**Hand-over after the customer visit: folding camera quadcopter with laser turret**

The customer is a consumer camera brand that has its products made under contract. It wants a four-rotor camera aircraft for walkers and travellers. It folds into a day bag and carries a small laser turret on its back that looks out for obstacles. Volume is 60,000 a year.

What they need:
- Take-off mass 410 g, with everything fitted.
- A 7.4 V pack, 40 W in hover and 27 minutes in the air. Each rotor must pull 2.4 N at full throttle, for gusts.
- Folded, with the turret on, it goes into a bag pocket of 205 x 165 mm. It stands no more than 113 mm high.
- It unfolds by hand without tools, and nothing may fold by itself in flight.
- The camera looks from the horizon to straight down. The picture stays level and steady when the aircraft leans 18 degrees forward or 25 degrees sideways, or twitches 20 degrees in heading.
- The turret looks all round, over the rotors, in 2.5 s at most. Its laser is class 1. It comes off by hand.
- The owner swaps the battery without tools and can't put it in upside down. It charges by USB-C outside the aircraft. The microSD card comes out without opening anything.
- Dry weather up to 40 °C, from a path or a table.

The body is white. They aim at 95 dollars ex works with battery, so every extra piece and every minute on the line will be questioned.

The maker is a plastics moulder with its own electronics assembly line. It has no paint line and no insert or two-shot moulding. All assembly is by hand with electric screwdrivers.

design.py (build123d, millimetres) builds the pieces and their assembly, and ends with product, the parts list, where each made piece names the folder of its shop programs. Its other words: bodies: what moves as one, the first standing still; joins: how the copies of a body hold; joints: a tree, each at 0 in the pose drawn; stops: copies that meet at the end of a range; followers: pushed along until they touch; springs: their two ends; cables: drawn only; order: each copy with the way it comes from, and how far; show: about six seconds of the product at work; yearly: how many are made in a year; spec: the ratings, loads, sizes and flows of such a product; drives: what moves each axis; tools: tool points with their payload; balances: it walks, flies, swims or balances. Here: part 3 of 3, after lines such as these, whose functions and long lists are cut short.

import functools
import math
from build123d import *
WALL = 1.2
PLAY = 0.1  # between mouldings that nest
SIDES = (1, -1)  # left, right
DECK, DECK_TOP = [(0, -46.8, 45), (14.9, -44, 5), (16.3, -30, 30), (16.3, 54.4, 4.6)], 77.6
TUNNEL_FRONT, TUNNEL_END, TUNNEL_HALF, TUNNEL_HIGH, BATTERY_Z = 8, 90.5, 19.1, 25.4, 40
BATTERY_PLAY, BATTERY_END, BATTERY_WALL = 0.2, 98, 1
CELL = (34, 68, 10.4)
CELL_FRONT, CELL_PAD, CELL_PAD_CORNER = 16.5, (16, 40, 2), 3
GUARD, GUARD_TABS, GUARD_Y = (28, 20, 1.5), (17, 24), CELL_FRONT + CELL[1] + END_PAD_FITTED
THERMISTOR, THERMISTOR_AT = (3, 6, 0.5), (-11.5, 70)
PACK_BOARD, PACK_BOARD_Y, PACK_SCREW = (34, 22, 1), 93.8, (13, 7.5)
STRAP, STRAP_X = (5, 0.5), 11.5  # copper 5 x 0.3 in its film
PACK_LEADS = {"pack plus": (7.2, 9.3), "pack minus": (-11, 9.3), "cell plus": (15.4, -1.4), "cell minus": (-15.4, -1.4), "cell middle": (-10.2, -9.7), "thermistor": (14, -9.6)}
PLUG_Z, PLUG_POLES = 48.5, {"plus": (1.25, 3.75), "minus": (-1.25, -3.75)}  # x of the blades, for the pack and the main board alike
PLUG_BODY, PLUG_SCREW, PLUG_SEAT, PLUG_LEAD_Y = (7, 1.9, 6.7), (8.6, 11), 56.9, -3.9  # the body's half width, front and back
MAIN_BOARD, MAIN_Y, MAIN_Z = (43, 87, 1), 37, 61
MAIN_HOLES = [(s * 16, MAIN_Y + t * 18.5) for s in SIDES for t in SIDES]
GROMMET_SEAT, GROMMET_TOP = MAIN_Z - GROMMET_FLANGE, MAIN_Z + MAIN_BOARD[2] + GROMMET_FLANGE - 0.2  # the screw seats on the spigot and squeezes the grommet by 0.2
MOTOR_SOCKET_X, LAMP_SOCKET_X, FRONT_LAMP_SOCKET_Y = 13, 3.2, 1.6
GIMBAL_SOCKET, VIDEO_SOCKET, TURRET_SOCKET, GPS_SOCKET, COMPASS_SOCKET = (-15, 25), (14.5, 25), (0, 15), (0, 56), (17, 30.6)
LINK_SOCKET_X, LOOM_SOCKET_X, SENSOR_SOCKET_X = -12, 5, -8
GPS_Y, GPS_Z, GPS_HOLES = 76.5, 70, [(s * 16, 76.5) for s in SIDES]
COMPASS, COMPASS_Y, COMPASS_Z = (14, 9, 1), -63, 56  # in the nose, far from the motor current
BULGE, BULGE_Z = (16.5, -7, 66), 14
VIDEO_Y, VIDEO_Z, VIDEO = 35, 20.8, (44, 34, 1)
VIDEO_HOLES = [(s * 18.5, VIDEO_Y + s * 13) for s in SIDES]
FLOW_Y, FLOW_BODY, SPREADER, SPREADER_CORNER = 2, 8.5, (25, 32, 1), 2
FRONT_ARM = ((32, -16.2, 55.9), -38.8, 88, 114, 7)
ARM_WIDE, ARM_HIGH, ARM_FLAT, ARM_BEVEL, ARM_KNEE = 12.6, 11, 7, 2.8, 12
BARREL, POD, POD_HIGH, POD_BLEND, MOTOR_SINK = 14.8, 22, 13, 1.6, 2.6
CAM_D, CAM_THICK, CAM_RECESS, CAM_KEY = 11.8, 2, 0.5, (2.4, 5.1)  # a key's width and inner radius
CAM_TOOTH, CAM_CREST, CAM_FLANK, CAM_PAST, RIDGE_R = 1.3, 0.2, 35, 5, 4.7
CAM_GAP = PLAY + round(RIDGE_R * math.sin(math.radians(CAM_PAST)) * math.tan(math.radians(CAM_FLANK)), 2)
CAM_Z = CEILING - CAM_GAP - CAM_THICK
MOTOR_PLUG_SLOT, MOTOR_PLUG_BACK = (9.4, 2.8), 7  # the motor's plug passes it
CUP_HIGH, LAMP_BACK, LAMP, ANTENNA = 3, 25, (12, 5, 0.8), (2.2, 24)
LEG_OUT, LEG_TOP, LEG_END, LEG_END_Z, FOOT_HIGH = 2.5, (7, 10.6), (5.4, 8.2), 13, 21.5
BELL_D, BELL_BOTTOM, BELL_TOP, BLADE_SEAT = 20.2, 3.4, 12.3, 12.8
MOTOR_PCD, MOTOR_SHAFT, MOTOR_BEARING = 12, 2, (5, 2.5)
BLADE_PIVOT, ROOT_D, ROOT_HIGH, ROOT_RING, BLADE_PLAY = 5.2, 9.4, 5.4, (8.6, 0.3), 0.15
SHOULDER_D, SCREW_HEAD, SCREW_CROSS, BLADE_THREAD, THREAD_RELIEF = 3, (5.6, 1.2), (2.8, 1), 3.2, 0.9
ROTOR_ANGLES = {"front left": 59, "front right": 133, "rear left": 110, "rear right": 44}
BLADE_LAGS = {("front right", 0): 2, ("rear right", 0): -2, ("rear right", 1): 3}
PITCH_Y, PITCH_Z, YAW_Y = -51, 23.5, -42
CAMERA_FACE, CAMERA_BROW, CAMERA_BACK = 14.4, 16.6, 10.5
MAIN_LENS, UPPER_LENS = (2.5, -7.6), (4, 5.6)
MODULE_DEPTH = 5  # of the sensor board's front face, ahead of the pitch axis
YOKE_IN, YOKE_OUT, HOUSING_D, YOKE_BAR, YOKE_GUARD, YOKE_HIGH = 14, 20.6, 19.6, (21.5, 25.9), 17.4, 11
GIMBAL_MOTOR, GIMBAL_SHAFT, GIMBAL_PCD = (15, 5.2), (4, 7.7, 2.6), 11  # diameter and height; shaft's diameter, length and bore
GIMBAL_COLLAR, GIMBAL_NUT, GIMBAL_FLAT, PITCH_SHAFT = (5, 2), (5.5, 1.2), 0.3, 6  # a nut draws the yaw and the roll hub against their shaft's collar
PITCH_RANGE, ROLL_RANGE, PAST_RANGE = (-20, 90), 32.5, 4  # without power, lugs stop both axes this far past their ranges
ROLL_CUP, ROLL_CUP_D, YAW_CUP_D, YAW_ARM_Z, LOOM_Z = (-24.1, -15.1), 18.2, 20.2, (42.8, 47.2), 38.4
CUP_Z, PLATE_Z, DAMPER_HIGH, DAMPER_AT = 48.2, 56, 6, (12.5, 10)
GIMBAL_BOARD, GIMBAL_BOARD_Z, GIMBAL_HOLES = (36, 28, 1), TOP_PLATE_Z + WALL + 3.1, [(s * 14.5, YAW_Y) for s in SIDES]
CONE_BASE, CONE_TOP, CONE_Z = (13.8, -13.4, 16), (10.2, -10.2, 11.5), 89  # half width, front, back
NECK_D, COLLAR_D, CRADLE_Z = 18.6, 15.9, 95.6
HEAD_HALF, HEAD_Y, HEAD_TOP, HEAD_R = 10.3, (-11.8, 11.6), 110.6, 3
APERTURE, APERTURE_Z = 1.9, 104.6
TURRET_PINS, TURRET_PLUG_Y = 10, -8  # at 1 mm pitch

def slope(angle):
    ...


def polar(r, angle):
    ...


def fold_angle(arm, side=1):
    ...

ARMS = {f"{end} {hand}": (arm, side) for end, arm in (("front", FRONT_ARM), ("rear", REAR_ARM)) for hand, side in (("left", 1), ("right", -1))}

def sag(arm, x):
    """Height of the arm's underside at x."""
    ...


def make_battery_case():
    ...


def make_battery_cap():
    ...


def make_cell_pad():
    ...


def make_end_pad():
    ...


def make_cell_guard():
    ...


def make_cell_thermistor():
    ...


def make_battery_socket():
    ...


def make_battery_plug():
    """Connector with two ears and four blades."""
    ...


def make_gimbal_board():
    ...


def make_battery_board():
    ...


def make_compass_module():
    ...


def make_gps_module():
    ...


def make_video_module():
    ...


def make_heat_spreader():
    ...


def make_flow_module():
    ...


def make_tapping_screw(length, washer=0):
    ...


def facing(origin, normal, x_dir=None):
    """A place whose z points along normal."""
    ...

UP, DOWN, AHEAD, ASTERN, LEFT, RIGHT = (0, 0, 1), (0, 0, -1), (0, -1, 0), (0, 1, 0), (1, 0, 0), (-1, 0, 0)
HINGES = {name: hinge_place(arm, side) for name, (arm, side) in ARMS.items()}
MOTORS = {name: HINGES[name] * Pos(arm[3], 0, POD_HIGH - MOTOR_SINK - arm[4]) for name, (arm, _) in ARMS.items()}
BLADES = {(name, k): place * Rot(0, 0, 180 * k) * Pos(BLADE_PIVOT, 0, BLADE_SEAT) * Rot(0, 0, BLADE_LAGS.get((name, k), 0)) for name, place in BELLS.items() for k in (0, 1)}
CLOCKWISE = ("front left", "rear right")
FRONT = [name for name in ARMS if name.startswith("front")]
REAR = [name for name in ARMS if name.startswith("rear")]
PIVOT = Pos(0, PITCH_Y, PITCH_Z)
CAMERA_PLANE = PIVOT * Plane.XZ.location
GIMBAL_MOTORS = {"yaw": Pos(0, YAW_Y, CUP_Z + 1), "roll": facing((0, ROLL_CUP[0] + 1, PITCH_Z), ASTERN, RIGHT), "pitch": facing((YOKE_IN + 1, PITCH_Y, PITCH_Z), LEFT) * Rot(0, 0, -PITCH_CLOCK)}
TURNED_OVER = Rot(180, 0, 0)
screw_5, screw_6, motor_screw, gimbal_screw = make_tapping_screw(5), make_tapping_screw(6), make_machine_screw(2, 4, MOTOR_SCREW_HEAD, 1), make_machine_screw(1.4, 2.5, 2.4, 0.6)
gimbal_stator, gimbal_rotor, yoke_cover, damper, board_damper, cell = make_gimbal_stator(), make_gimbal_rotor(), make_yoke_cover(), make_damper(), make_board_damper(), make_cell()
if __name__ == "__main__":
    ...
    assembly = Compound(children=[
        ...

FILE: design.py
        *[Pos(*at, GROMMET_TOP) * make_tapping_screw(6, 5.4) for at in MAIN_HOLES],  # Board screw
        Location() * make_battery_plug(),  # Battery plug-1
        *[Pos(s * PLUG_SCREW[0], PLUG_SCREW[1], PLUG_SEAT + 1) * make_tapping_screw(4) for s in SIDES],  # Plug screw
        facing((0, COMPASS_Y + COMPASS[2] / 2, COMPASS_Z + COMPASS[1] / 2), AHEAD) * make_compass_module(),  # Compass module-1
        Pos(0, YAW_Y, GIMBAL_BOARD_Z) * make_gimbal_board(),  # Gimbal board-1
        *[Pos(*at, GIMBAL_BOARD_Z + GIMBAL_BOARD[2]) * screw_5 for at in GIMBAL_HOLES],  # Module screw
        Pos(0, GPS_Y, GPS_Z) * make_gps_module(),  # GPS module-1
        *[facing((*at, GPS_Z), DOWN) * screw_5 for at in GPS_HOLES],  # Module screw
        Pos(0, VIDEO_Y, VIDEO_Z) * make_video_module(),  # Video module-1
        *[facing((*at, VIDEO_Z), DOWN) * screw_5 for at in VIDEO_HOLES],  # Module screw
        Pos(0, VIDEO_Y, VIDEO_Z - 3) * make_heat_spreader(),  # Heat spreader-1
        Pos(0, FLOW_Y, BULGE_Z + WALL) * make_flow_module(),  # Flow module-1
        Location() * make_battery_case(),  # Battery case-1
        Location() * make_battery_cap(),  # Battery cap-1
        *[Pos(0, CELL_FRONT, BATTERY_Z - k * CELL[2]) * cell for k in (1, 0)],  # Cell
        *[Pos(0, CELL_FRONT + CELL[1] / 2, BATTERY_Z) * turn * Pos(0, 0, CELL[2]) * make_cell_pad() for turn in (TURNED_OVER, Location())],  # Cell pad
        *[facing((0, CELL_FRONT + k * CELL[1], BATTERY_Z), way) * make_end_pad() for k, way in enumerate((AHEAD, ASTERN))],  # End pad
        facing((0, GUARD_Y, BATTERY_Z), ASTERN) * make_cell_guard(),  # Cell guard-1
        Pos(*THERMISTOR_AT, BATTERY_Z + CELL[2]) * make_cell_thermistor(),  # Cell thermistor-1
        Location() * make_battery_socket(),  # Battery socket-1
        facing((0, PACK_BOARD_Y, BATTERY_Z), ASTERN, RIGHT) * make_battery_board(),  # Battery board-1
        *[facing((s * PACK_SCREW[0], PACK_BOARD_Y, BATTERY_Z + s * PACK_SCREW[1]), AHEAD) * screw_5 for s in SIDES],  # Pack screw
    ])


# ---- Wiring

def lead(d, colours, *way, bow=None):
    """A bundle d across, one core for each colour, along the corners (body, point), each rounded to over three diameters. The run numbered bow hangs free."""
    points, colours, stations = [Vector(p) for _, p in way], colours.split(), []
    runs = [b - a for a, b in zip(points, points[1:])]
    wanted = [0, *[3.4 * d * slope(a.get_angle(b) / 2) * (bow not in (k, k + 1)) for k, (a, b) in enumerate(zip(runs, runs[1:]))], 0]
    across = Plane((0, 0, 0), z_dir=runs[0]).x_dir
    for k, run in enumerate(runs):
        heading, share = run.normalized(), min(1, run.length / (wanted[k] + wanted[k + 1] + 1e-9))
        bend = runs[max(k - 1, 0)].cross(run)
        if bend.length > 1e-6:
            across = across.rotate(Axis((0, 0, 0), bend), runs[k - 1].get_angle(run))
        start, end = points[k] + heading * wanted[k] * share, points[k + 1] - heading * wanted[k + 1] * share
        if k != bow:
            stations += [(way[k][0], start, heading, across), (way[k + 1][0], end, heading, across)][:1 + ((end - start).length > 0.3)]
    core = d / (1 + 1 / math.sin(math.pi / len(colours))) if colours[1:] else d
    spot = lambda p, heading, across, n: p + across.rotate(Axis((0, 0, 0), heading), 360 * n / len(colours)) * (d - core) / 2
    return [{"d": round(core, 2), "finish": f"{colour} rubber",
             "through": [[body, [round(v, 2) for v in spot(p, heading, across, n)], [round(v, 3) for v in heading]] for body, p, heading, across in stations]} for n, colour in enumerate(colours)]


def on(body, *points, place=Location(), side=1):
    return [(body, (place * Pos(side * x, y, z)).position) for x, y, z in points]


def arm_lead(d, colours, name, lane, rise, start, inside):
    """From the pod down one side of the beam, round the spring and out through the barrel's gate, then in a free bow that is as long with the arm folded as open."""
    arm, side = ARMS[name]
    beam = [(x, 2.85, sag(arm, x) + rise) for x in (arm[3] - 34, ARM_KNEE, 7)]
    points = [*start, *beam, *[(*polar(5.14, angle), rise) for angle in (45, 70, 95, 120, 145)], (-5.6, 1.3, rise), (-8, 0.7, rise)]
    in_arm = on(f"{name} arm", *[(x, lane * math.copysign(1, fold_angle(arm, side)) * y, z) for x, y, z in points], place=HINGES[name])
    return lead(d, colours, *in_arm, *on("frame", *inside, side=side), bow=len(points) - 1)


def motor_lead(name):
    arm, x = ARMS[name][0], MOTOR_SOCKET_X
    length, drop = arm[3:]
    start = [(length - MOTOR_PLUG_BACK, 0, POD_HIGH - MOTOR_SINK - drop + 1), (length - MOTOR_PLUG_BACK, 0, 4.4 - drop), (length - 20, 0, 5 - drop)]
    inside = ([(18.6, -21, SOCKET_Z), (x, -21, SOCKET_Z), (x, BOARD_FRONT, SOCKET_Z)] if arm is FRONT_ARM else
              [(22.9, 85.4, 36), (22.9, 88, 53), (20, 90, SOCKET_Z), (x, 88, SOCKET_Z), (x, BOARD_BACK, SOCKET_Z)])
    return arm_lead(1.9, "black red yellow", name, 1, 4.4, start, inside)


def lamp_lead(name):
    arm = ARMS[name][0]
    x = arm[3] - LAMP_BACK - 4.2
    inside = ([(18.6, -20, 61), (9, -20, 61), (LAMP_SOCKET_X, -10, 69), (LAMP_SOCKET_X, FRONT_LAMP_SOCKET_Y, 69), (LAMP_SOCKET_X, FRONT_LAMP_SOCKET_Y, BOARD_TOP)] if arm is FRONT_ARM else
              [(22.6, 87.6, 36), (22.2, 91, 49), (19, 91.5, 58), (LAMP_SOCKET_X, 88, SOCKET_Z), (LAMP_SOCKET_X, BOARD_BACK, SOCKET_Z)])
    return arm_lead(1, "red black", name, -1, 4.9, [(x, 1.2, sag(arm, x) + 8.6)], inside)


def antenna_lead(name):
    length, drop = FRONT_ARM[3:]
    start = [(length + LEG_OUT, 0, LEG_END_Z + 1 + ANTENNA[1] - FRONT_ARM[0][2]), (length + LEG_OUT, 0, 4.6 - drop), (length - 1, 2.85, 4.6 - drop), (length - 20, 2.85, 4.4 - drop)]
    return arm_lead(0.8, "grey", name, -1, 3.9, start, [(18.6, -20, 59.6), (11, -19, 58), (6.5, -5.5, 54), (6.5, -5.5, 23), (11, 6, 22.4), (11, VIDEO_FRONT, 22)])


def through_yaw(x, y):
    """From the upright's channel under the yaw arm and up through the yaw motor's hollow shaft, in the lane x, y of its bore."""
    return on("yaw arm", (x, ROLL_CUP[1] - 1.6, LOOM_Z + y), (x, YAW_Y + y, LOOM_Z + y)) + on("frame", (x, YAW_Y + y, PLATE_Z + 4 - y))


def through_roll(side, z):
    """Out of a side housing, behind the yoke's bar, through it into its channel and back through the roll motor's hollow shaft."""
    out, behind, loop = YOKE_IN + 4.6, YOKE_BAR[0] + 2.4, YOKE_GUARD + 0.7
    return (on("yoke", (out, 15, z), (YOKE_IN + 2, behind, z), (6.2, behind, z), (5.4, loop, z), (0.6, loop, z), place=PIVOT, side=side)
            + on("yaw arm", (side * 0.6, ROLL_CUP[1] - 1, PITCH_Z + z)))

def out_of_camera(y, z):
    """Through the pivot sleeve and the right housing."""
    return (on("camera", (-5.5, 1 - MODULE_DEPTH, z), (-5.5, y, z), place=PIVOT)
            + on("yoke", (-YOKE_OUT + 0.7, y, z), (-YOKE_OUT + 0.7, 5, z), (-YOKE_IN - 4.8, 9, z), place=PIVOT) + through_roll(-1, z))


def loom_end(x, rise=2):
    return on("frame", *[(x, y, z) for y, z in ((YAW_Y + 10, PLATE_Z + 4), (-22, PLATE_Z + 4), (-22, GIMBAL_BOARD_Z + rise), (YAW_Y + 13, GIMBAL_BOARD_Z + rise))])


def turret_loop():
    """One and a half turns round the turret's hub, which wind and unwind by half a turn."""
    coil = [(*polar(5.4, 45 * k - 90), CONE_Z + 3.8 + k / 6) for k in range(13)]
    return on("frame", *coil[:6]) + on("turret", *coil[6:])


def to_pack_board(name, fold, *way, layer=0):
    """Past the cell guard and behind it in a fold out to x = fold, which lets the cap stand 20 mm off while the leads are soldered."""
    (x, z), near, far = PACK_LEADS[name], GUARD_Y + GUARD[2] + (layer + 0.6) * STRAP[1], PACK_BOARD_Y - 2.2
    from_x, _, from_z = way[-1]
    return on("frame", *way, (from_x, near, from_z), (fold, near, BATTERY_Z + z), (fold, far, BATTERY_Z + z), (x, far, BATTERY_Z + z), (x, PACK_BOARD_Y, BATTERY_Z + z))


def main_strap(pole, layer, fold):
    """The two straps lie on each other along the cells, so that their fields cancel."""
    x, z = sum(PLUG_POLES[pole]) / 2, BATTERY_Z + CELL[2] + (layer + 0.5) * STRAP[1]
    return to_pack_board(f"pack {pole}", fold, (x, SOCKET_BACK, z), (x, SOCKET_BACK + 3, z), (STRAP_X, SOCKET_BACK + 10, z), (STRAP_X, CELL_BACK, z), layer=layer)


BOARD_FRONT, BOARD_BACK, VIDEO_FRONT = MAIN_Y - MAIN_BOARD[1] / 2, MAIN_Y + MAIN_BOARD[1] / 2, VIDEO_Y - VIDEO[1] / 2 + 1
SOCKET_Z, BOARD_TOP = MAIN_Z + MAIN_BOARD[2] + 1.2, MAIN_Z + MAIN_BOARD[2] + 2  # where leads enter side and top sockets
SOCKET_BACK, CELL_BACK, POLE_COLOURS = TUNNEL_FRONT + BATTERY_PLAY + 6.5, CELL_FRONT + CELL[1], {"plus": "red", "minus": "black"}

# Supply rails
#   VBAT  7.4 V from the pack through its 20 A fuse, its protection (31 A at the least, hot) and its own switch, then the blade plug and four 20 AWG leads to J1.
#         5.4 A in hover; the controller adds up the four drivers' shunt currents and holds the total to 16 A, twice the weight in thrust
#   5 V   1.5 A from the main board's step-down converter: video module, turret, lamps
#   3.3 V from a regulator on each board, 0.2 A at most: controllers, inertial unit, barometer, GPS, compass, Hall sensors
# Rotor motors, 2.5 A in hover and 5.6 A peak: sensorless drivers U5 to U8, each with six transistors and a shunt, of which U5 and U8 run in reverse; the controller
#   sets each up over its own data line and reads its speed; plugs J2 to J5; three 26 AWG wires through each arm
# Lamps: transistor Q1, plugs J6 to J9, two wires through each arm
# Gimbal motors and their Hall sensors: drivers U3 to U5 of the gimbal board (1.3 A), seven 32 AWG wires each to its J2; that board hangs on J10 of the main board
# Camera's inertial sensor: four 32 AWG wires to J3 of the gimbal board. These leads are threaded bare and then pressed into their insulation-displacement plugs
# Turret stepper, home switch and ranger: driver U9, the HOME input and an I2C bus of the turret's own, J12, then the socket in the top panel
# Camera: micro coax, whose 2 x 1.2 plug passes the bores, to the video module, which hangs on J11 and feeds the flow module and the two antennas
# GPS: J13. Compass: J14, on a bus of its own. The leads to the upper shell and the belly cover have loops, so that each is plugged in while it lies beside the frame
# Stop: a long press on the pack's button opens its switch; the controller also turns all four drivers off by their DRVOFF line
BUNDLES = [
    *[motor_lead(name) for name in ARMS],
    *[lamp_lead(name) for name in ARMS],
    *[antenna_lead(name) for name in FRONT],
    *[lead(1.8, POLE_COLOURS[pole], *on("frame", (x, PLUG_BODY[1], PLUG_Z + 4), (x, PLUG_LEAD_Y, PLUG_Z + 4), (x, PLUG_LEAD_Y, MAIN_Z))) for pole, blades in PLUG_POLES.items() for x in blades],
    lead(0.7, "black grey", *out_of_camera(0, -0.45), *through_yaw(0, 0.85), *on("frame", (-2, -14, PLATE_Z + 3), (-2, -7.4, 52), (-2, -5.5, 23), (-2, 8, 22.4), (-2, VIDEO_FRONT, 22))),
    lead(0.95, "red black white green", *out_of_camera(0, 0.45), *through_yaw(0, -0.8), *loom_end(SENSOR_SOCKET_X, -0.9)),
    lead(1.2, "red black yellow", *on("yoke", (YOKE_IN + 2, 7.5, 0), (YOKE_IN + 4.6, 10.5, 0), place=PIVOT), *through_roll(1, 0), *through_yaw(0.6, 0.1), *loom_end(LOOM_SOCKET_X + 3)),
    lead(1.2, "red black yellow", *on("yaw arm", (-1.4, ROLL_CUP[0] + 2, PITCH_Z + 7.4), (-1.4, ROLL_CUP[1] - 1.6, PITCH_Z + 10.5)), *through_yaw(-0.6, 0.1), *loom_end(LOOM_SOCKET_X - 3)),
    lead(1.2, "red black yellow", *on("frame", (0, YAW_Y + 8.2, CUP_Z + 2.2), (0, YAW_Y + 8.2, PLATE_Z + 1), (2, YAW_Y + 8.6, PLATE_Z + 3)), *loom_end(LOOM_SOCKET_X)),
    lead(1.4, "red black white", *on("frame", (LINK_SOCKET_X, YAW_Y + 13, GIMBAL_BOARD_Z + 2.5), (-12, -10, 70), (*GIMBAL_SOCKET, 70), (*GIMBAL_SOCKET, BOARD_TOP))),
    lead(1.4, "red black white", *on("frame", (*VIDEO_SOCKET, BOARD_TOP), (*VIDEO_SOCKET, 70), (12, 7, 70), (8, -10, 68), (2, -8.6, 45), (2, -5.5, 22.6), (3, VIDEO_FRONT, 22.2))),
    lead(1.2, "red black white", *on("frame", (*COMPASS_SOCKET, BOARD_TOP), (*COMPASS_SOCKET, 69), (18, -20, 68), (17.6, -28, 60.5), (17.6, -59, 60.5), (4, -59, 61), (4, COMPASS_Y + 0.5, 61))),
    lead(2, "red black white", *on("frame", (0, TURRET_PLUG_Y, DECK_TOP - 4.4), (0, TURRET_PLUG_Y, 68), (0, 0, 70.5), (-8, 12, 73), (-8, 48, 73), (6, 48, 73), (6, 26, 72), (*TURRET_SOCKET, 72),
                                   (*TURRET_SOCKET, BOARD_TOP))),
    lead(1.4, "red black white", *on("frame", (*GPS_SOCKET, BOARD_TOP), (*GPS_SOCKET, 69.3), (-11, 52, 69.3), (-11, 30, 69.3), (10, 30, 69.3), (10, 58, 69.3), (10, GPS_Y - 9, 69.3))),
    lead(1, "red black white", *on("frame", (-6.5, FLOW_Y - 4, 20.1), (-6.5, -6, 22.2), (-15.5, -6, 22.2), (-15.5, 14, 22.2), (-21, 14, 22.2), (-21, 1, 21), (-13, 1, 20.6), (-13, VIDEO_FRONT - 3, 22.2),
                                   (-13, VIDEO_FRONT, 22))),
    lead(1.4, "red black yellow blue white grey", *on("frame", (2, TURRET_PLUG_Y, DECK_TOP + 2.5), (2, TURRET_PLUG_Y, DECK_TOP + 6), (2, -4.6, DECK_TOP + 6))),
    lead(1, "red black white green", *on("frame", (-3, TURRET_PLUG_Y, DECK_TOP + 2.5), (-3, -7.4, 84.5), (-2.6, -5.4, 87), (-2.6, -5.4, CONE_Z + 3.8)), *turret_loop(),
         *on("turret", (0, 6, CRADLE_Z + 2), (0, 6, APERTURE_Z), (0, HEAD_Y[0] + WALL + 4.2, APERTURE_Z))),
    # In the pack the heavy leads are straps, each soldered into a plated slot
    lead(STRAP[1], "red", *main_strap("plus", 0, -4)), lead(STRAP[1], "black", *main_strap("minus", 1, -15)),
    *[lead(STRAP[1], colour, *to_pack_board(f"cell {pole}", fold, (PACK_LEADS[f"cell {pole}"][0], CELL_BACK, BATTERY_Z + PACK_LEADS[f"cell {pole}"][1])))
      for (pole, colour), fold in zip(POLE_COLOURS.items(), (5, -5))],
    lead(0.5, "white", *to_pack_board("cell middle", -1, (-15.4, CELL_BACK, BATTERY_Z - 7))),
    lead(0.8, "grey grey", *to_pack_board("thermistor", 3, (THERMISTOR_AT[0], THERMISTOR_AT[1] + THERMISTOR[1] / 2, BATTERY_Z + CELL[2] + 0.45), layer=2)),
]


# ---- The product

def copies(name, *numbers):
    return [f"{name}-{n}" for n in numbers or (1,)]


def nth(name, k, each=1):
    """The copies of a piece that belong to the k-th of several like units."""
    return copies(name, *range(each * (k - 1) + 1, each * k + 1))


def made(name, material, finish, **more):
    return {name: {"folder": name.lower().replace(" ", "_"), "material": material, "finish": finish, **more}}


def bought(name, what, material, finish, grams, **more):
    return {name: {"bought": what, "material": material, "finish": finish, "grams": grams, **more}}


def tapped(d, pitch, places, z0, z1):
    return [{"male": False, "d": d, "pitch": pitch, "from": [x, y, z0], "to": [x, y, z1]} for x, y in places]


def put(what, way=None, travel=None):
    return {"put": what, **({"from": list(way), "travel": travel} if way else {})}


def group(name, *steps):
    return {"group": name, "steps": list(steps)}


WHITE, BLACK, SMOKE, GREY = "#ececec plastic", "#1c1c1e plastic", "#3a3b3e plastic", "#444547 plastic"
MOTOR = "brushless outrunner motor 1604, 1700 KV, 7.4 V, 6 A"
GIMBAL_DRIVE = "brushless gimbal motor 1202 with hollow shaft, two ball bearings and Hall sensors, 7.4 V 0.5 A"
TURRET_DRIVE = "geared micro stepper motor 10 mm, 1:50, 5 V 0.15 A, with home switch"
BLADE_RANGE = (-121, 109)  # of blade B, from the bell to its twin
THRUST = 2.4
STOW = 20  # the stowed blades point back along the arm, this far to its outer side


def stowed(name, turns=0):
    """Joint values that lay a rotor's two blades side by side for folding."""
    arm, side = ARMS[name]
    bell = HINGES[name].orientation.Z + 270 + math.copysign(STOW, fold_angle(arm, side)) - ROTOR_ANGLES[name]
    return {f"{name} rotor": round((-bell if name in CLOCKWISE else bell) % 360, 1) + 360 * turns,
            **{f"{name} blade {n + 1} pivot": swing - BLADE_LAGS.get((name, n), 0) for n, swing in enumerate((-90, 90))}}


def folded(*names):
    return {f"{name} fold": fold_angle(*ARMS[name]) for name in names}


pieces = {
    **made("Main frame", "PC-ABS", WHITE), **made("Upper shell", "PC-ABS", WHITE), **made("Belly cover", "PC-ABS", WHITE),
    **made("Top panel", "PC", SMOKE), **made("Tail window", "PC", SMOKE), **made("Flank eye", "PC", SMOKE), **made("Fascia", "PC-ABS", BLACK), **made("Eye lens", "PC", SMOKE),
    **made("Front left arm", "PC-ABS", WHITE), **made("Front right arm", "PC-ABS", WHITE), **made("Rear left arm", "PC-ABS", WHITE), **made("Rear right arm", "PC-ABS", WHITE),
    **made("Front arm cover", "PC-ABS", WHITE), **made("Rear arm cover", "PC-ABS", WHITE),
    **made("Front foot", "TPU", BLACK), **made("Rear foot", "TPU", BLACK), **made("Belly pad", "TPU", BLACK),
    **made("Hinge cam", "acetal (POM)", WHITE), **made("Hinge spring", "stainless steel 304", "stainless steel"), **made("Lamp lens", "PC", "clear"), **made("Lamp board", "FR4", "white"),
    **made("Blade A", "PA6-GF30", GREY), **made("Blade B", "PA6-GF30", GREY),
    **made("Blade screw", "cold-heading steel C10C", "nickel", threads=[{"male": True, "d": 2, "pitch": 0.4, "from": [0, 0, 0], "to": [0, 0, -BLADE_THREAD]}]),
    **made("Gimbal bridge", "PC-ABS", BLACK), **made("Gimbal plate", "PC-ABS", BLACK), **made("Yaw arm", "PC-ABS", BLACK), **made("Yaw arm cover", "PC-ABS", BLACK),
    **made("Yoke", "PC-ABS", BLACK), **made("Yoke cover", "PC-ABS", BLACK), **made("Pivot sleeve", "brass C360", "brass"),
    **made("Camera front", "PC-ABS", BLACK), **made("Camera back", "PC-ABS", BLACK), **made("Blue window", "PC", "#3038d0 plastic"), **made("Upper lens", "PC", SMOKE),
    **made("Turret base", "PC-ABS", BLACK), **made("Turret floor", "PC-ABS", BLACK), **made("Turret cradle", "PC-ABS", BLACK), **made("Turret head", "PC-ABS", SMOKE), **made("Turret window", "PC", BLACK),
    **made("Battery case", "PC-ABS V0", GREY), **made("Battery cap", "PC-ABS V0", WHITE), **made("Heat spreader", "aluminium 1050-H14", "aluminium"),
    **made("Cell pad", "foam", "black foam"), **made("End pad", "foam", "black foam"), **made("Cell guard", "PC", BLACK),
    **made("Main board", "FR4", "green"), **made("Gimbal board", "FR4", "green"), **made("Battery board", "FR4", "green"),
    **bought("Motor base", MOTOR, "aluminium 6061", "black anodised", 1.8, threads=tapped(2, 0.4, [polar(MOTOR_PCD / 2, 120 * k) for k in range(3)], 0, 3)),
    **bought("Motor stator", MOTOR, "copper on silicon steel", "copper", 4.4), **bought("Motor bearing", MOTOR, "bearing steel", "steel", 0.2),
    **bought("Motor bell", MOTOR, "aluminium and steel", "steel", 6.6, threads=tapped(2, 0.4, [(s * BLADE_PIVOT, 0) for s in SIDES], BLADE_SEAT - THREAD_RELIEF, 9.6)),
    **bought("Gimbal stator", GIMBAL_DRIVE, "copper on silicon steel", "copper", 2.2, threads=tapped(1.4, 0.3, [(0, s * GIMBAL_PCD / 2) for s in SIDES], 0, 1.7)),
    **bought("Gimbal rotor", GIMBAL_DRIVE, "steel", "blackened steel", 2.3,
             threads=[{"male": True, "d": GIMBAL_SHAFT[0], "pitch": 0.35, "from": [0, 0, 1.8 - GIMBAL_SHAFT[1]], "to": [0, 0, -GIMBAL_SHAFT[1]]}]),
    **bought("Pitch rotor", GIMBAL_DRIVE, "steel", "blackened steel", 2.2),
    **bought("Gimbal nut", "thin nut M4 x 0.35, 5.5 across flats, with dry nylon locking patch", "steel", "blackened steel", 0.13, threads=tapped(GIMBAL_SHAFT[0], 0.35, [(0, 0)], 0, GIMBAL_NUT[1])),
    **bought("Turret motor", TURRET_DRIVE, "steel", "zinc steel", 4.5), **bought("Turret shaft", TURRET_DRIVE, "steel", "steel", 0.4),
    **bought("Pivot bearing", "ball bearing MR74ZZ, 4 x 7 x 2.5", "bearing steel", "steel", 0.3),
    **bought("Damper", "gimbal damper ball 7 x 6", "silicone", "grey rubber", 0.25), **bought("Board damper", "silicone grommet 3.4 x 4.8 x 6.6 for 1 mm boards", "silicone", "grey rubber", 0.08),
    **bought("Hinge shim", "nylon shim washer 6.4 x 12 x 0.3", "PA6", "white plastic", 0.03),
    **bought("Camera module", "camera module 2048 x 1152 with 120 degree M7 lens and inertial sensor, 3.3 V 0.4 W", "glass and FR4", BLACK, 3.5),
    **bought("Ranger", "laser time-of-flight ranging module, class 1, 5 V 0.2 W", "glass and FR4", "chrome", 1),
    **bought("GPS module", "GPS module with 18 mm patch, 3.3 V 0.15 W", "ceramic and FR4", "#c9b79c plastic", 8),
    **bought("Compass module", "three-axis compass module, 3.3 V 0.01 W", "FR4", "green", 0.3), **bought("Cell thermistor", "film thermistor NTC 10k B3435 with leads", "polyimide", "#b9772a plastic", 0.05),
    **bought("Video module", "5 GHz video link module with microSD slot, 5 V 2.5 W", "FR4", "tin", 8),
    **bought("Flow module", "optical flow camera module, 3.3 V 0.1 W", "glass and FR4", BLACK, 1),
    **bought("Antenna", "5 GHz sleeve dipole antenna", "brass", "brass", 0.5),
    **bought("Cell", "lithium polymer pouch cell 103468, 3.7 V, 2.6 Ah, 10 C", "lithium polymer in foil", "aluminium", 51),
    **bought("Battery plug", "blade battery connector, 4 way, 2.5 pitch, 20 A, male, with ears and leads", "PA6 and brass", BLACK, 1.5),
    **bought("Battery socket", "blade battery connector, 4 way, 2.5 pitch, 20 A, female", "PA6 and brass", BLACK, 1),
    **bought("Turret plug", "pin header 10 way, 1.0 pitch", "PA6 and brass", BLACK, 0.1), **bought("Turret socket", "socket 10 way, 1.0 pitch, flanged", "PA6 and brass", BLACK, 0.3),
    **bought("Gimbal screw", "wafer head screw M1.4 x 2.5 with dry nylon locking patch", "steel", "blackened steel", 0.05, threads=[{"male": True, "d": 1.4, "pitch": 0.3, "from": [0, 0, 0], "to": [0, 0, -2.5]}]),
    **bought("Motor screw", "wafer head screw M2 x 4, head 5, with dry nylon locking patch", "steel", "blackened steel", 0.2,
             threads=[{"male": True, "d": 2, "pitch": 0.4, "from": [0, 0, 0], "to": [0, 0, -4]}]),
    **bought("Board screw", "washer head tapping screw 1.7 x 6", "steel", "zinc steel", 0.2, threads=[{"male": True, "d": 1.7, "pitch": -0.64, "from": [0, 0, 0], "to": [0, 0, -6]}]),
    **{f"{name} screw": {"bought": f"TAPPING 1.7x{length}"} for length, names in ((4, ("Stepper", "Plug")), (5, ("Module", "Belly", "Cover", "Camera", "Pack")), (6, ("Bridge",)), (8, ("Nose", "Head")), (10, ("Hinge",))) for name in names},
}
bodies, joints, joins, stops, followers, springs, drives, arm_groups, blade_steps = {"frame": copies("Main frame")}, [], [], [], [], [], [], [], []
for k, (name, (arm, side)) in enumerate(ARMS.items(), 1):
    in_front, limb = arm is FRONT_ARM, f"{name.capitalize()} arm-1"
    cover = f"Front arm cover-{k}" if in_front else f"Rear arm cover-{k - 2}"
    leg = [f"Front foot-{k}", f"Antenna-{k}"] * in_front
    stator_side = [f"Motor base-{k}", f"Motor stator-{k}", *nth("Motor bearing", k, 2)]
    blades = nth("Blade A" if name in CLOCKWISE else "Blade B", 2 - in_front, 2)
    hinge, fold, behind = HINGES[name].position, fold_angle(arm, side), name.replace("front", "rear")
    bodies[f"{name} arm"] = [limb, cover, *leg, *stator_side, *nth("Motor screw", k, 3), *nth("Cover screw", k, 3), f"Lamp lens-{k}", f"Lamp board-{k}", f"Hinge spring-{k}"]
    bodies[f"{name} cam"] = [f"Hinge cam-{k}"]
    bodies[f"{name} bell"] = [f"Motor bell-{k}", *nth("Blade screw", k, 2)]
    joints += [
        {"name": f"{name} fold", "type": "hinge", "on": "frame", "moves": f"{name} arm", "at": hinge, "axis": UP, "range": sorted((0, fold)), "holds_by": [f"Hinge cam-{k}", "Upper shell-1"],
         "after": stowed(name) | (stowed(behind) | folded(behind) if in_front else {})},
        {"name": f"{name} detent", "type": "slide", "on": f"{name} arm", "moves": f"{name} cam", "at": hinge, "axis": UP, "range": [CAM_GAP + CAM_CREST - CAM_TOOTH - PLAY, 0]},
        {"name": f"{name} rotor", "type": "hinge", "on": f"{name} arm", "moves": f"{name} bell", "at": MOTORS[name].position, "axis": DOWN if name in CLOCKWISE else UP},
    ]
    for n, blade in enumerate(blades):
        way, lag = -1 if name in CLOCKWISE else 1, BLADE_LAGS.get((name, n), 0)
        bodies[f"{name} blade {n + 1}"] = [blade]
        joints.append({"name": f"{name} blade {n + 1} pivot", "type": "hinge", "on": f"{name} bell", "moves": f"{name} blade {n + 1}", "at": BLADES[name, n].position, "axis": UP,
                       "range": sorted(way * a - lag for a in BLADE_RANGE), "holds_by": "load"})  # spinning spreads the blades
    stops += [{"joint": f"{name} fold", "at": a, "between": [limb, "Main frame-1"]} for a in (0, fold)]
    followers.append({"joint": f"{name} detent", "between": [f"Hinge cam-{k}", "Upper shell-1"], "toward": 1})
    springs.append({"copy": f"Hinge spring-{k}", "from": [f"{name} arm", hinge + Vector(0, 0, WALL)], "to": [f"{name} cam", hinge + Vector(0, 0, CAM_Z + CAM_RECESS)]})
    drives.append({"joint": f"{name} rotor", "by": [f"Motor stator-{k}", f"Motor bell-{k}"], "rated": 0.018, "peak": 0.03, "speed": 42000})
    joins += [[f"Lamp lens-{k}", cover, "glue"], [f"Lamp board-{k}", limb, "glue"], *[[part, cover, "glue"] for part in leg]]
    joins += [[screw, f"Motor bell-{k}", "glue"] for screw in nth("Blade screw", k, 2)]  # removable thread lock
    arm_groups += [
        group(f"{name} cover", put([cover]), put([f"Lamp lens-{k}"], UP, 10), *[put([part], way, 45) for part, way in zip(leg, (DOWN, UP))]),
        group(f"{name} arm", put([limb]), put([*stator_side, f"Motor bell-{k}"], UP, 15), put(nth("Motor screw", k, 3), DOWN, 20), put([f"Lamp board-{k}", f"Hinge cam-{k}"], DOWN, 20),
              put([f"Hinge spring-{k}"], DOWN, 20), put([f"@{name} cover"], DOWN, 15), put(nth("Cover screw", k, 3), DOWN, 12)),
    ]
    blade_steps += [put(blades, UP, 15), put(nth("Blade screw", k, 2), UP, 15)]

bodies |= {
    "yaw arm": ["Yaw arm-1", "Yaw arm cover-1", "Gimbal rotor-1", "Gimbal nut-1", "Gimbal stator-2", *nth("Gimbal screw", 2, 2)],
    "yoke": ["Yoke-1", *copies("Yoke cover", 1, 2), "Gimbal rotor-2", "Gimbal nut-2", "Gimbal stator-3", "Pivot bearing-1", *nth("Gimbal screw", 3, 2)],
    "camera": ["Camera front-1", "Camera back-1", "Blue window-1", "Upper lens-1", "Camera module-1", "Pitch rotor-1", "Pivot sleeve-1", *nth("Camera screw", 1, 4)],
    "turret": ["Turret cradle-1", "Turret head-1", "Turret window-1", "Ranger-1", "Turret shaft-1", *copies("Head screw", 1, 2)],
}
joints += [
    {"name": "gimbal yaw", "type": "hinge", "on": "frame", "moves": "yaw arm", "at": [0, YAW_Y, CUP_Z], "axis": UP, "range": [-22.5, 22.5]},
    {"name": "gimbal roll", "type": "hinge", "on": "yaw arm", "moves": "yoke", "at": [0, ROLL_CUP[0], PITCH_Z], "axis": ASTERN, "range": [-ROLL_RANGE, ROLL_RANGE]},
    {"name": "gimbal pitch", "type": "hinge", "on": "yoke", "moves": "camera", "at": [0, PITCH_Y, PITCH_Z], "axis": LEFT, "range": PITCH_RANGE},
    {"name": "turret sweep", "type": "hinge", "on": "frame", "moves": "turret", "at": [0, 0, CONE_Z], "axis": UP, "range": [-180, 180]},
]
drives += [
    *[{"joint": f"gimbal {name}", "by": [f"Gimbal stator-{k}", rotor], "rated": 0.004, "peak": 0.008, "speed": 100}
      for k, (name, rotor) in enumerate(zip(GIMBAL_MOTORS, (*copies("Gimbal rotor", 1, 2), "Pitch rotor-1")), 1)],
    {"joint": "turret sweep", "by": ["Turret motor-1", "Turret shaft-1"], "rated": 0.01, "peak": 0.02, "speed": 180},
]
joins += [
    *[[part, "Upper shell-1", "glue"] for part in ("Top panel-1", "Tail window-1", *nth("Flank eye", 1, 4))],
    *[[f"Eye lens-{k}", "Fascia-1", "glue"] for k in (1, 2)], *[[foot, "Belly cover-1", "glue"] for foot in (*copies("Rear foot", 1, 2), "Belly pad-1")],
    *[[damper, plate, "snap"] for damper in nth("Damper", 1, 4) for plate in ("Gimbal plate-1", "Gimbal bridge-1")],  # their soft heads are pulled through the holes
    *[[grommet, "Main board-1", "snap"] for grommet in nth("Board damper", 1, 4)],
    ["Pivot bearing-1", "Yoke-1", "glue"], ["Pitch rotor-1", "Camera front-1", "glue"], ["Pivot sleeve-1", "Camera front-1", "glue"],
    ["Yaw arm cover-1", "Yaw arm-1", "glue"], *[[f"Yoke cover-{k}", "Yoke-1", "glue"] for k in (1, 2)],
    ["Blue window-1", "Camera front-1", "glue"], ["Upper lens-1", "Camera front-1", "glue"],
    ["Turret floor-1", "Turret base-1", "glue"], ["Turret base-1", "Top panel-1", "snap"], ["Turret shaft-1", "Turret cradle-1", "glue"],
    ["Turret window-1", "Turret head-1", "glue"], ["Ranger-1", "Turret window-1", "glue"], ["Turret plug-1", "Turret floor-1", "glue"], ["Turret socket-1", "Top panel-1", "glue"],
    ["Compass module-1", "Main frame-1", "glue"], ["Flow module-1", "Belly cover-1", "glue"],
    ["Heat spreader-1", "Video module-1", "glue"],  # by thermal tape
    ["Battery cap-1", "Battery case-1", "weld"], ["Battery socket-1", "Battery case-1", "glue"],
    ["Cell-1", "Cell-2", "glue"], *[[f"{pad}-{k}", f"Cell-{k}", "glue"] for pad in ("Cell pad", "End pad") for k in (1, 2)],  # by double-sided tape
    ["Cell guard-1", "End pad-2", "glue"], ["Cell thermistor-1", "Cell-2", "glue"],  # by tape too
    ["Battery case-1", "Upper shell-1", "snap"],  # squeezing both latches frees the pack
]
order = [
    *arm_groups,
    group("mount", put(["Gimbal plate-1"]), put(["Gimbal stator-1", "Gimbal rotor-1"], UP, 20), put(nth("Gimbal screw", 1, 2), DOWN, 10), put(nth("Damper", 1, 4), UP, 12)),
    group("camera front", put(["Camera front-1"]), put(["Blue window-1", "Upper lens-1"], AHEAD, 8), put(["Camera module-1"], ASTERN, 20), put(nth("Camera screw", 1, 2), ASTERN, 15)),
    group("yoke", put(["Yoke-1"]), put(["Gimbal stator-3", "Pitch rotor-1"], LEFT, 15), put(nth("Gimbal screw", 3, 2), RIGHT, 6), put(["Pivot bearing-1"], RIGHT, 10)),
    group("gimbal", put(["Yaw arm-1"]), put(["Gimbal stator-2", "Gimbal rotor-2"], ASTERN, 20), put(nth("Gimbal screw", 2, 2), AHEAD, 6), put(["@mount"], UP, 10), put(["Gimbal nut-1"], DOWN, 5),
          put(["@yoke"], AHEAD, 30), put(["Gimbal nut-2"], AHEAD, 5), {"put": ["Camera back-1"], "path": [[0, 3, 0], [0, 0, -35]]}, put(["@camera front"], AHEAD, 20),
          put(nth("Camera screw", 2, 2), ASTERN, 12), put(["Pivot sleeve-1"], RIGHT, 15), put(["Yoke cover-1"], LEFT, 5), put(["Yoke cover-2"], RIGHT, 5), put(["Yaw arm cover-1"], ASTERN, 5)),
    group("main board", put(["Main board-1"]), put(nth("Board damper", 1, 4), UP, 10)),
    group("video", put(["Video module-1"]), put(["Heat spreader-1"], DOWN, 5)),
    group("belly", put(["Belly cover-1"]), put(["Flow module-1"], UP, 10), put([*copies("Rear foot", 1, 2), "Belly pad-1"], DOWN, 12)),
    group("fascia", put(["Fascia-1"]), put(copies("Eye lens", 1, 2), AHEAD, 5)),
    group("panel", put(["Top panel-1"]), put(["Turret socket-1"], DOWN, 8)),
    group("upper shell", put(["Upper shell-1"]), put(["@panel"], UP, 12), put(["Tail window-1"], UP, 5), put(copies("Flank eye", 1, 2), LEFT, 5), put(copies("Flank eye", 3, 4), RIGHT, 5),
          put(["GPS module-1"], DOWN, 45), put(copies("Module screw", 3, 4), DOWN, 45)),
    group("turret head", put(["Turret window-1"]), put(["Ranger-1"], ASTERN, 8), put(["Turret head-1"], ASTERN, 12), put(["Turret cradle-1"], DOWN, 12), put(copies("Head screw", 1, 2), DOWN, 15)),
    group("turret", put(["Turret floor-1"]), put(["Turret plug-1"], UP, 8), put(["Turret motor-1", "Turret shaft-1"], UP, 10), put(copies("Stepper screw", 1, 2), UP, 18), put(["Turret base-1"], UP, 25), put(["@turret head"], UP, 12)),
    group("cells", put(["Cell-1"]), put(["Cell-2"], UP, 5), put(["Cell pad-1"], DOWN, 5), put(["Cell pad-2", "Cell thermistor-1"], UP, 5),
          put(["End pad-1"], AHEAD, 5), put(["End pad-2"], ASTERN, 5), put(["Cell guard-1"], ASTERN, 5)),
    group("battery cap", put(["Battery cap-1"]), put(["Battery board-1"], AHEAD, 10), put(copies("Pack screw", 1, 2), AHEAD, 10)),
    group("battery", put(["Battery case-1"]), put(["Battery socket-1"], AHEAD, 10), put(["@cells"], ASTERN, 90), put(["@battery cap"], ASTERN, 15)),
    put(["Main frame-1"]), put(nth("Hinge shim", 1, 4), UP, 20), *[put([f"@{name} arm"], UP, 60) for name in (*REAR, *FRONT)],
    put(["Gimbal bridge-1"], UP, 25), put(nth("Bridge screw", 1, 4), UP, 12), put(["@gimbal"], DOWN, 30), put(["Gimbal board-1"], UP, 10), put(copies("Module screw", 1, 2), UP, 10),
    put(["Compass module-1"], UP, 12), put(["Battery plug-1"], UP, 20), put(copies("Plug screw", 1, 2), UP, 10), put(["@main board"], UP, 25), put(nth("Board screw", 1, 4), UP, 10),
    put(["@video"], DOWN, 12), put(copies("Module screw", 5, 6), DOWN, 12), put(["@belly"], DOWN, 12), put(nth("Belly screw", 1, 5), DOWN, 12),
    put(["@fascia"], UP, 20), put(["@upper shell"], UP, 45), put([*nth("Hinge screw", 1, 4), *copies("Nose screw", 1, 2)], DOWN, 25),
    *blade_steps, put(["@turret"], UP, 10), put(["@battery"], ASTERN, 100),
]
spin = lambda turns: {f"{name} rotor": 360 * turns for name in ARMS}

product = {
    "name": "Folding camera quadcopter with laser turret",
    "yearly": 60000,
    "pieces": pieces, "bodies": bodies, "joins": joins, "joints": joints, "stops": stops, "followers": followers, "springs": springs, "drives": drives,
    "tools": [{"on": "Camera module-1", "at": (CAMERA_PLANE * Pos(*MAIN_LENS, CAMERA_FACE)).position, "payload_kg": 0}],  # it carries nothing but its camera
    "balances": True,  # it flies
    "cables": [core for bundle in BUNDLES for core in bundle],
    "order": order,
    "show": [
        {"move": {**spin(2), "turret sweep": 120, "gimbal yaw": 20}, "seconds": 1.2, "steady": True},
        {"move": {**spin(5), "turret sweep": -120, "gimbal yaw": -20, "gimbal roll": 20}, "seconds": 1.2, "steady": True},
        {"move": {**spin(8), "turret sweep": 0, "gimbal yaw": 0, "gimbal roll": -20, "gimbal pitch": 85}, "seconds": 1.2, "steady": True},
        {"move": {**spin(9), "gimbal roll": 0, "gimbal pitch": 0}, "seconds": 1, "steady": True},
        {"move": {joint: value for name in ARMS for joint, value in stowed(name, 9).items()}, "seconds": 0.8},
        {"move": folded(*REAR), "seconds": 0.8},
        {"move": folded(*FRONT), "seconds": 0.8},
    ],
    "spec": {"grams": 410, "size": [None, None, 113], "volts": 7.4, "watts": 40, "run_hours": 0.45,
             "loads": [{"on": bell, "newtons": THRUST, "way": UP} for bell in copies("Motor bell", 1, 3)]},  # the right arms mirror these
}
